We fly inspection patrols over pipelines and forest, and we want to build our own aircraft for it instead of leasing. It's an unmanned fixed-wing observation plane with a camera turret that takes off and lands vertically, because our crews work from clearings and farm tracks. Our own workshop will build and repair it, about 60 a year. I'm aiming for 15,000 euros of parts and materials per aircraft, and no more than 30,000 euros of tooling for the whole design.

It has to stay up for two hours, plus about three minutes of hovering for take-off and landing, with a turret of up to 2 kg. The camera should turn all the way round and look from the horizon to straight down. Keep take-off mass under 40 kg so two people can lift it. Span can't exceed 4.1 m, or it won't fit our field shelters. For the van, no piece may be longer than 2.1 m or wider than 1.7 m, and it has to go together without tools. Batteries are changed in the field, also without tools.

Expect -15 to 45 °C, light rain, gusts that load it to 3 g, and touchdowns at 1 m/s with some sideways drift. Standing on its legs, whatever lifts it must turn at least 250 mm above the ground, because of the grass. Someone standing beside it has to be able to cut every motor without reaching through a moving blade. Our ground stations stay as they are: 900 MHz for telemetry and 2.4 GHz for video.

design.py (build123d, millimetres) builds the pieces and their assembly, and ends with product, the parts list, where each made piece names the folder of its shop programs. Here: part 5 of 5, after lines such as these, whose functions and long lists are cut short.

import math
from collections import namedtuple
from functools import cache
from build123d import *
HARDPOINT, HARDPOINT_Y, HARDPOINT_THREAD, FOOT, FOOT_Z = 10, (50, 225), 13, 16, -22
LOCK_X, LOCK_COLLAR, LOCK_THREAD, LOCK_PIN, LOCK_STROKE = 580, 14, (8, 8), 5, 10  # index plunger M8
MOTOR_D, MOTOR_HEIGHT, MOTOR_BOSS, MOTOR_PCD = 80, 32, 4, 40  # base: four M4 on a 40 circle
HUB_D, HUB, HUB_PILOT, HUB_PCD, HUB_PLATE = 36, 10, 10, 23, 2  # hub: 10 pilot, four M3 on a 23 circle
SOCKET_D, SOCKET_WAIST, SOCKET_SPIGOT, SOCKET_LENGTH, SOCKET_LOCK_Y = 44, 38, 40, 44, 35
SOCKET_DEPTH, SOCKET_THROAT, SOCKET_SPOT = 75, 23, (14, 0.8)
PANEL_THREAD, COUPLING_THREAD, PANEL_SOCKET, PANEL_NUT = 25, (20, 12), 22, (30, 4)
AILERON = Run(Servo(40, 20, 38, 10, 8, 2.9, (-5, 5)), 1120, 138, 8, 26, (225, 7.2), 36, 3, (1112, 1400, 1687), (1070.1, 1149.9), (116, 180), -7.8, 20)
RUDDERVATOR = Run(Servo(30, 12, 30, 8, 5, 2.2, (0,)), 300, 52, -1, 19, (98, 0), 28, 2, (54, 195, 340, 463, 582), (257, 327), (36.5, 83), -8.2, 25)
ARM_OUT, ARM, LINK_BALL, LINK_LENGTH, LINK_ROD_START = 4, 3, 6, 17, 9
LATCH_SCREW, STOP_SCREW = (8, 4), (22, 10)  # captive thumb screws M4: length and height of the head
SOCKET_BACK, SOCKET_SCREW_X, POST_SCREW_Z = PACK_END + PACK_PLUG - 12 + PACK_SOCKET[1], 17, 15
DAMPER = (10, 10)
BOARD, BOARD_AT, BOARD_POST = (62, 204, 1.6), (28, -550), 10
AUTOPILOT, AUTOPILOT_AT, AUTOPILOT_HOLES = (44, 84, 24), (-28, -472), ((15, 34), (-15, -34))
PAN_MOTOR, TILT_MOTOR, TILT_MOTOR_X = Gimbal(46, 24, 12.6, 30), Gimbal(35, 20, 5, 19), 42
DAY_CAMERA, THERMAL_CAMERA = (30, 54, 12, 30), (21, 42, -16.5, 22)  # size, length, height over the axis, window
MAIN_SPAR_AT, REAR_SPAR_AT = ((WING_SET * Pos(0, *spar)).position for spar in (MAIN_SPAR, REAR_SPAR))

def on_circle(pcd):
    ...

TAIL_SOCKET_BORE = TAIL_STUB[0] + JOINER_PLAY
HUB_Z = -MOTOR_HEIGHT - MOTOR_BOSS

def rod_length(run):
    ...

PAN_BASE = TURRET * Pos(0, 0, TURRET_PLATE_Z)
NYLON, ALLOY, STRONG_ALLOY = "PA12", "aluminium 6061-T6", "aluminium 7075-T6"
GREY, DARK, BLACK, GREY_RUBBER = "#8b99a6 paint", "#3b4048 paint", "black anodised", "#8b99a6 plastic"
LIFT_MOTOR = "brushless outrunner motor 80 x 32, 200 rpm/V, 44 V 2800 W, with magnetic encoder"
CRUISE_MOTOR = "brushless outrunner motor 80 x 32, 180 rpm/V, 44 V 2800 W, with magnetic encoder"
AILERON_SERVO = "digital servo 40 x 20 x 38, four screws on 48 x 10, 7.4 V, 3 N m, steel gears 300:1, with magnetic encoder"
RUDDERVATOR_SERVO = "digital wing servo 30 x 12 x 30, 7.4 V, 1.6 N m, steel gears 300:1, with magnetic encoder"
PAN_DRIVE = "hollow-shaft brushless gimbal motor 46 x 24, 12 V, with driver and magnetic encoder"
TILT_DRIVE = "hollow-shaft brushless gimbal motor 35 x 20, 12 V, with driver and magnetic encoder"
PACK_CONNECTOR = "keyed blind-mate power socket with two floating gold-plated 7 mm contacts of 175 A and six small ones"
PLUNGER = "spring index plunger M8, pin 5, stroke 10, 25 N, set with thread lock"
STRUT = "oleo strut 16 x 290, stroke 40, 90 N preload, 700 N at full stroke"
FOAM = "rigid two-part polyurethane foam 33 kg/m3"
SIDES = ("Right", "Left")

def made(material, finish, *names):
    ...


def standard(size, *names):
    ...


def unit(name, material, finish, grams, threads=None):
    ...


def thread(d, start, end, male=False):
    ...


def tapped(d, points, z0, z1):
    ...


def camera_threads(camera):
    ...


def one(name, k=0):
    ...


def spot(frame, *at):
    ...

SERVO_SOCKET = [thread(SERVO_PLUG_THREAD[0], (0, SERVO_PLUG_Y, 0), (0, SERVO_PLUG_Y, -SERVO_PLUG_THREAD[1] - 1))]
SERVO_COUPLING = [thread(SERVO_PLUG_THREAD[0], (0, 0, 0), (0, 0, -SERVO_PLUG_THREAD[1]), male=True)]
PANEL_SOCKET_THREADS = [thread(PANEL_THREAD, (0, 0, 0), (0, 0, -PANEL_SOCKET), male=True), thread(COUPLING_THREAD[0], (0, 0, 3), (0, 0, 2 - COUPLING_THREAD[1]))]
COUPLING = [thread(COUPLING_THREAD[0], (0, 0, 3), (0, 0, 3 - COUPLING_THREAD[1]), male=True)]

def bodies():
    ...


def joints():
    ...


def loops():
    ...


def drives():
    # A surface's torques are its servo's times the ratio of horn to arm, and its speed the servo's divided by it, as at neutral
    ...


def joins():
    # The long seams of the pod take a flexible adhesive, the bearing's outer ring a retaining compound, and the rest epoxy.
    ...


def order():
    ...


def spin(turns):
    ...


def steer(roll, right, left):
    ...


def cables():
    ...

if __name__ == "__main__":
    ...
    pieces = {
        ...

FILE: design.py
        **made(NYLON, "black plastic", "Nose bulkhead", "Right hatch rail", "Left hatch rail", "Air scoop", "Shoe", "Apex stub", "Right tail servo cover",
               "Left tail servo cover", "Servo frame", "Socket post", "Pack guide", "Plug seat", "Right hatch hook", "Left hatch hook", "Centre nose strip",
               "Right inner nose strip", "Left inner nose strip", "Right outer nose strip", "Left outer nose strip"),
        **made("ABS", GREY, "Right pod side", "Left pod side", "Hatch"),
        **made("PC", GREY, "Centre upper skin", "Right centre lower skin", "Left centre lower skin", "Right panel upper skin", "Left panel upper skin",
               "Right panel lower skin", "Left panel lower skin"),
        **made("plywood", "plywood", "Centre rib", "End rib", "Panel rib 1", "Panel rib 2", "Panel rib 3", "Panel rib 4", "Battery tray", "Avionics tray", "Pack stop"),
        **made(STRONG_ALLOY, "aluminium", "Front wing frame", "Rear wing frame", "Centre spar", "Centre rear spar", "Tail spar", "Clamp cap"),
        **made(STRONG_ALLOY, BLACK, "Panel spar", "Panel rear spar", "Tail stub"),
        **made(STRONG_ALLOY, DARK, "Boom"),
        **made(STRONG_ALLOY, GREY, "Leg bow"),
        **made(ALLOY, GREY, "Tail socket"),
        **made(ALLOY, "aluminium", "Wing rail", "Keel rail", "Pod hardpoint", "Boom hardpoint", "Lock collar", "Boom saddle", "Motor seat", "Leg spacer",
               "Controller cradle", "Trunnion", "Bearing cup", "Turret plate"),
        **made(ALLOY, BLACK, "Firewall", "Motor plate", "Hub plate", "Pitot mount"),
        **made("stainless steel 304", "stainless steel", "Apex joiner"),
        **made("stainless spring steel 301", "stainless steel", "Aileron hinge rod", "Ruddervator hinge rod"),
        **made("phenolic laminate", "brown plastic", "Power tray"),
        **made("copper", "tin", "Bus bar", "Fuse block"),
        **made("FR4", "green plastic", "Supply board"),
        **standard("ISO7380 M5x12", "Rail screw, thread lock"),
        **standard("ISO10642 M4x12", "Battery tray screw", "Seat screw, thread lock"),
        **standard("ISO7380 M3x10", "Nose screw", "Socket post screw"),
        **standard("ISO7380 M3x8", "Pack socket screw", "Damper screw", "Autopilot screw", "Power tray screw"),
        **standard("ISO7380 M3x6", "Board post screw", "Board screw", "Aileron cover screw", "Ruddervator cover screw", "Turret screw, thread lock"),
        **standard("ISO4762 M3x10", "Power module screw", "Controller screw", "Aileron link screw, thread lock", "Ruddervator link screw, thread lock"),
        **standard("ISO4762 M3x18", "Rear hatch screw", "Hub screw, thread lock"),
        **standard("ISO7380 M4x10", "Motor screw, thread lock", "Firewall screw, thread lock"),
        **standard("ISO7380 M5x10", "Bus bar screw", "Fuse screw"),
        **standard("ISO7380 M5x8", "Terminal screw"),
        **standard("ISO4762 M4x20", "Cap screw, thread lock", "Radio screw"),
        **standard("ISO7380 M6x40", "Leg screw, thread lock"),
        **standard("ISO4762 M6x45", "Front wing bolt, thread lock"),
        **standard("ISO4762 M6x30", "Rear wing bolt, thread lock"),
        **standard("ISO4762 M4x45", "Saddle screw, thread lock"),
        **standard("ISO4762 M2.5x6", "Pan motor screw", "Tilt motor screw", "Camera screw"),
        **standard("TAPPING 2.9x13", "Fairing screw", "Pylon screw", "Cheek screw"),
        **standard("TAPPING 2.9x9.5", "Aileron servo screw"),
        **standard("TAPPING 2.2x9.5", "Lid screw", "Ruddervator servo screw"),
        **standard("INSERT M3x4", "Nose insert", "Rear hatch insert", "Power module insert", "Damper insert", "Power tray insert",
                   "Controller insert", "Aileron cover insert", "Ruddervator cover insert", "Hinge insert"),
        **standard("INSERT M4x6", "Latch insert", "Firewall insert", "Pack stop insert"),
        **standard("INSERT M6x8", "Antenna insert"),
        **standard("ISO2338 3x8", "Saddle dowel", "Seat dowel", "Hardpoint dowel"),
        **standard(f"ROD M3x{rod_length(AILERON)}", "Aileron push rod"),
        **standard(f"ROD M3x{rod_length(RUDDERVATOR)}", "Ruddervator push rod"),
        **standard("ISO4032 M3", "Aileron link nut", "Ruddervator link nut"),
        **standard("INSERT M3x8", "Socket post insert", "Aileron horn insert", "Ruddervator horn insert"),
        **standard("DIN137 M5", "Terminal spring washer"),
        **standard("ISO7089 M5", "Terminal washer"),
        **standard("ISO4026 M3x16", "Hinge set screw, thread lock"),
        **standard("ISO4762 M3x14", "Aileron horn screw, thread lock", "Ruddervator horn screw, thread lock"),
        **standard("BEARING 6800", "Tilt bearing inner ring", "Tilt bearing outer ring"),
        "Lift motor stator": unit(LIFT_MOTOR, ALLOY, BLACK, 370, tapped(4, on_circle(MOTOR_PCD), 0, -8)),
        "Lift motor bell": unit(LIFT_MOTOR, ALLOY, BLACK, 230, tapped(3, on_circle(HUB_PCD), HUB_Z, HUB_Z + 9)),
        "Cruise motor stator": unit(CRUISE_MOTOR, ALLOY, BLACK, 370, tapped(4, on_circle(MOTOR_PCD), 0, -8)),
        "Cruise motor bell": unit(CRUISE_MOTOR, ALLOY, BLACK, 230, tapped(3, on_circle(HUB_PCD), HUB_Z, HUB_Z + 9)),
        "Anticlockwise lift propeller": unit("carbon propeller 23 x 9 inch, anticlockwise", "carbon fibre", "black plastic", 85),
        "Clockwise lift propeller": unit("carbon propeller 23 x 9 inch, clockwise", "carbon fibre", "black plastic", 85),
        "Pusher propeller": unit("carbon pusher propeller 20 x 13 inch", "carbon fibre", "black plastic", 75),
        "Motor controller": unit("brushless motor controller 12S 80 A, 120 A peak, pulse input, with blade parking", ALLOY, BLACK, 75),
        "Flight pack": unit("cased lithium-ion battery 12S 44.4 V 28 Ah with protection board, thermistor, 200 A fuse, pre-charge and output switch", "PC", "blue plastic",
                            4700),
        "Pack socket": unit(PACK_CONNECTOR, "PA6", "yellow plastic", 30, [thread(3, (x, 0, 0), (x, -8, 0)) for x in (SOCKET_SCREW_X, -SOCKET_SCREW_X)]),
        "Pack contact": unit(PACK_CONNECTOR, "brass C360", "brass", 13),
        "Cable bush": unit("snap-in cable bush for a 20 hole", "PA6", "black plastic", 1),
        "Hatch gasket": unit("self-adhesive closed-cell EPDM foam tape 6 x 3", "foam", "black rubber", 4),
        "Air filter": unit("water-repellent open-cell filter foam 12 thick", "foam", "black rubber", 1),
        "Boom grommet": unit("rubber grommet for an 18 hole in a 1.5 wall", "rubber EPDM", "black rubber", 1),
        "Pod window liner": unit("self-adhesive rubber tape 15 x 1", "rubber EPDM", "black rubber", 2),
        "Boom window liner": unit("self-adhesive rubber tape 10 x 1", "rubber EPDM", "black rubber", 1.5),
        "Bolt cap": unit("blind grommet for a 13 hole", "rubber EPDM", GREY_RUBBER, 0.4),
        "System pack": unit("lithium-ion battery 6S 22.2 V 4 Ah with protection board and thermistor", "PC", "blue plastic", 430),
        "System pack strap": unit("hook-and-loop strap 20 wide", "fabric", "black fabric", 4),
        "Autopilot": unit("autopilot 5 V 3 W with three inertial units and barometer", ALLOY, "orange paint", 80, tapped(3, AUTOPILOT_HOLES, 0, 7)),
        "Satellite receiver": unit("satellite receiver with compass 5 V 0.5 W", "PC", "black plastic", 35),
        "Airspeed sensor": unit("differential pressure sensor 5 V", "PC", "black plastic", 6),
        "Rangefinder": unit("laser rangefinder 5 V 0.6 W", "PC", "black plastic", 12),
        "Radio": unit("data and video radio 12 V 8 W", ALLOY, "aluminium", 95),
        "Power module": unit("power module for two 12S packs, 26 V 8 A out, with pack monitor and stop loop", ALLOY, BLACK, 80),
        "Telemetry antenna": unit("stub antenna 900 MHz", "ASA", "black plastic", 10, [thread(6, (0, 0, 0), (0, 0, -6), male=True)]),
        "Video antenna": unit("whip antenna 2.4 GHz", "ASA", "white plastic", 22, [thread(6, (0, 0, 0), (0, 0, -6), male=True)]),
        "Pitot tube": unit("pitot-static tube", ALLOY, "aluminium", 14),
        "Safety switch": unit("sealed safety push switch with lamp 5 V", "PC", "white plastic", 10),
        "Stop button": unit("sealed latching stop button for a 16 hole", "PA6", "red plastic", 12),
        "Arming socket": unit("arming socket M25, 200 A, 300 A peak", "PA6", "black plastic", 35, PANEL_SOCKET_THREADS),
        "Arming plug": unit("arming plug with screw lock, 200 A, 300 A peak", "PA6", "black plastic", 40, COUPLING),
        "Root socket": unit("keyed panel socket M25, two poles of 150 A and 12 of 8 A", "PA6", "yellow plastic", 30, PANEL_SOCKET_THREADS),
        "Root plug": unit("keyed plug with screw lock, two poles of 150 A and 12 of 8 A", "PA6", "yellow plastic", 30, COUPLING),
        "Panel nut": unit("panel nut M25 x 1.5", "PA6", "black plastic", 2, tapped(PANEL_THREAD, [(0, 0)], 0, PANEL_NUT[1])),
        "Cruise fuse": unit("slow bolt-down fuse 58 V 80 A", "copper", "copper", 5),
        "Boom fuse": unit("slow bolt-down fuse 58 V 100 A", "copper", "copper", 5),
        "Cable lug": unit("right-angle crimp lug M5, to 16 mm2", "copper", "tin", 4),
        "Boom socket": unit("keyed blind-mate junction socket, two floating poles of 150 A and 12 of 8 A", "PA6", "yellow plastic", 35),
        "Boom plug": unit("keyed blind-mate junction plug, two poles of 150 A and 12 of 8 A", "PA6", "yellow plastic", 25),
        "Wing socket": unit("keyed blind-mate socket, 5 floating poles of 8 A", "PA6", "green plastic", 2),
        "Wing plug": unit("keyed blind-mate plug, 5 poles of 8 A", "PA6", "green plastic", 2),
        "Tail cable socket": unit("keyed round blind-mate socket, 6 floating poles of 5 A", "PA6", "green plastic", 6),
        "Tail cable plug": unit("keyed round blind-mate plug, 6 poles of 5 A", "PA6", "green plastic", 5),
        "Aileron servo plug": unit("keyed servo plug with screw lock, 3 poles of 5 A", "PA6", "black plastic", 1, SERVO_COUPLING),
        "Ruddervator servo plug": unit("keyed servo plug with screw lock, 3 poles of 5 A", "PA6", "black plastic", 1, SERVO_COUPLING),
        "Link receiver": unit("control link receiver with aerial and serial output 5 V 0.3 W", "PC", "black plastic", 2),
        "Damper": unit("rubber bobbin mount 10 x 10, M3", "rubber NR", "black rubber", 2,
                       [thread(3, (0, 0, 0), (0, 0, -4), male=True), thread(3, (0, 0, DAMPER[1]), (0, 0, DAMPER[1] - 6))]),
        "Board post": unit(f"hexagon spacer M3 x {BOARD_POST}", "brass C360", "brass", 1.5, tapped(3, [(0, 0)], 0, BOARD_POST)),
        "Nose leg": unit(STRUT, STRONG_ALLOY, DARK, 85),
        "Nose leg piston": unit(STRUT, STRONG_ALLOY, BLACK, 45),
        "Nose foot": unit("rubber ferrule for a 12 tube", "rubber EPDM", "black rubber", 17),
        "Lock plunger": unit(PLUNGER, "stainless steel 303", "stainless steel", 7, [thread(LOCK_THREAD[0], (0, 0, 0), (0, 0, -LOCK_THREAD[1]), male=True)]),
        "Lock pin": unit(PLUNGER, "stainless steel 303", "black plastic", 5),
        "Pack stop screw": unit("captive thumb screw M4 x 22 with nylon patch", "stainless steel 303", "stainless steel", 12,
                                [thread(4, (0, 0, 8 - STOP_SCREW[0]), (0, 0, -STOP_SCREW[0]), male=True)]),
        "Latch screw": unit("captive thumb screw M4 x 8 with nylon patch", "stainless steel 303", "stainless steel", 5,
                            [thread(4, (0, 0, 0), (0, 0, -LATCH_SCREW[0]), male=True)]),
        "Centre core": unit(FOAM, "foam", "yellow plastic", 95),
        **{f"{side} {end} core": unit(FOAM, "foam", "yellow plastic", grams) for side in SIDES for end, grams in (("inner", 60), ("outer", 71))},
        "Pan motor stator": unit(PAN_DRIVE, ALLOY, BLACK, 70, tapped(2.5, on_circle(PAN_MOTOR.pcd), 0, -5)),
        "Pan motor rotor": unit(PAN_DRIVE, ALLOY, BLACK, 45, tapped(2.5, on_circle(PAN_MOTOR.pcd), -PAN_MOTOR.height, 4.2 - PAN_MOTOR.height)),
        "Tilt motor stator": unit(TILT_DRIVE, ALLOY, BLACK, 34, tapped(2.5, on_circle(TILT_MOTOR.pcd), 0, -5)),
        "Tilt motor rotor": unit(TILT_DRIVE, ALLOY, BLACK, 22, tapped(2.5, on_circle(TILT_MOTOR.pcd), -TILT_MOTOR.height, 4.2 - TILT_MOTOR.height)),
        "Slip ring body": unit("capsule slip ring 12 ways 2 A", "PA6", "black plastic", 8),
        "Slip ring shaft": unit("capsule slip ring 12 ways 2 A", "PA6", "black plastic", 2),
        "Day camera": unit("zoom camera block with inertial sensor 12 V 3 W", ALLOY, BLACK, 85, camera_threads(DAY_CAMERA)),
        "Thermal camera": unit("thermal camera core 1 W", ALLOY, BLACK, 30, camera_threads(THERMAL_CAMERA)),
        "Day window": unit("coated glass window 30 x 2", "glass", "clear", 4),
        "Thermal window": unit("germanium window 22 x 2", "glass", "black plastic", 4),
        "Aileron servo": unit(AILERON_SERVO, ALLOY, BLACK, 72, SERVO_SOCKET),
        "Aileron servo arm": unit(AILERON_SERVO, ALLOY, BLACK, 6, tapped(3, [(0, AILERON.arm)], ARM_OUT + ARM, ARM_OUT)),
        "Aileron link eye": unit("ball link M3", "PA6-GF30", "black plastic", 0.6, [thread(3, (0, LINK_LENGTH, 0), (0, LINK_ROD_START - 1, 0))]),
        "Aileron link ball": unit("ball link M3", "stainless steel 304", "stainless steel", 0.6),
        "Ruddervator servo": unit(RUDDERVATOR_SERVO, ALLOY, BLACK, 28, SERVO_SOCKET),
        "Ruddervator servo arm": unit(RUDDERVATOR_SERVO, ALLOY, BLACK, 4, tapped(3, [(0, RUDDERVATOR.arm)], ARM_OUT + ARM, ARM_OUT)),
        "Ruddervator link eye": unit("ball link M3", "PA6-GF30", "black plastic", 0.6, [thread(3, (0, LINK_LENGTH, 0), (0, LINK_ROD_START - 1, 0))]),
        "Ruddervator link ball": unit("ball link M3", "stainless steel 304", "stainless steel", 0.6),
    }
    pieces["Lock collar"]["threads"] = tapped(LOCK_THREAD[0], [(0, MAIN_SPAR_AT.Y)], FOOT_Z, FOOT_Z + 10)
    pieces["Tail socket"]["threads"] = [thread(LOCK_THREAD[0], (0, SOCKET_SPOT[1] - SOCKET_D / 2, SOCKET_LOCK_Y), (0, -TAIL_SOCKET_BORE / 2, SOCKET_LOCK_Y))]

    product = {
        "name": "Twin-boom VTOL observation aircraft (fixed-wing drone)",
        "yearly": 60,
        "pieces": pieces,
        "bodies": bodies(),
        "joins": joins(),
        "joints": joints(),
        "loops": loops(),
        "drives": drives(),
        # the rated payload is the heaviest turret that may hang on this plate; the one drawn weighs 0.6 kg
        "tools": [{"on": one("Turret plate"), "at": spot(PAN_BASE, 0, -PAN_MOTOR.d / 2, 0), "payload_kg": 2}],
        "balances": True,  # it flies; on the ground it stands on its three legs
        "cables": cables(),
        "order": order(),
        "show": [{"move": {**steer(20, 25, 25), "camera pan": 60}, "seconds": 0.8},
                 {"move": {**steer(-20, -25, 25), "camera pan": -60, "camera tilt": 40}, "seconds": 0.8},
                 {"move": {**steer(0, 0, 0), **spin(4), "camera pan": 0}, "seconds": 1.5, "steady": True},
                 {"move": {**spin(7), "pusher": -4 * 360, "camera tilt": 85}, "seconds": 1.5, "steady": True},
                 {"move": {**steer(12, -15, -15), "pusher": -9 * 360, "camera pan": 150, "camera tilt": 25}, "seconds": 1.6, "steady": True}],
        # mass and cruise power are estimates for an aircraft of 28 to 30 kg at take-off
        "spec": {"grams": 29000, "size": [3700, None, None], "volts": 44.4, "watts": 900, "run_hours": 2, "use": "aircraft, outdoor", "celsius": [-15, 45]},
    }
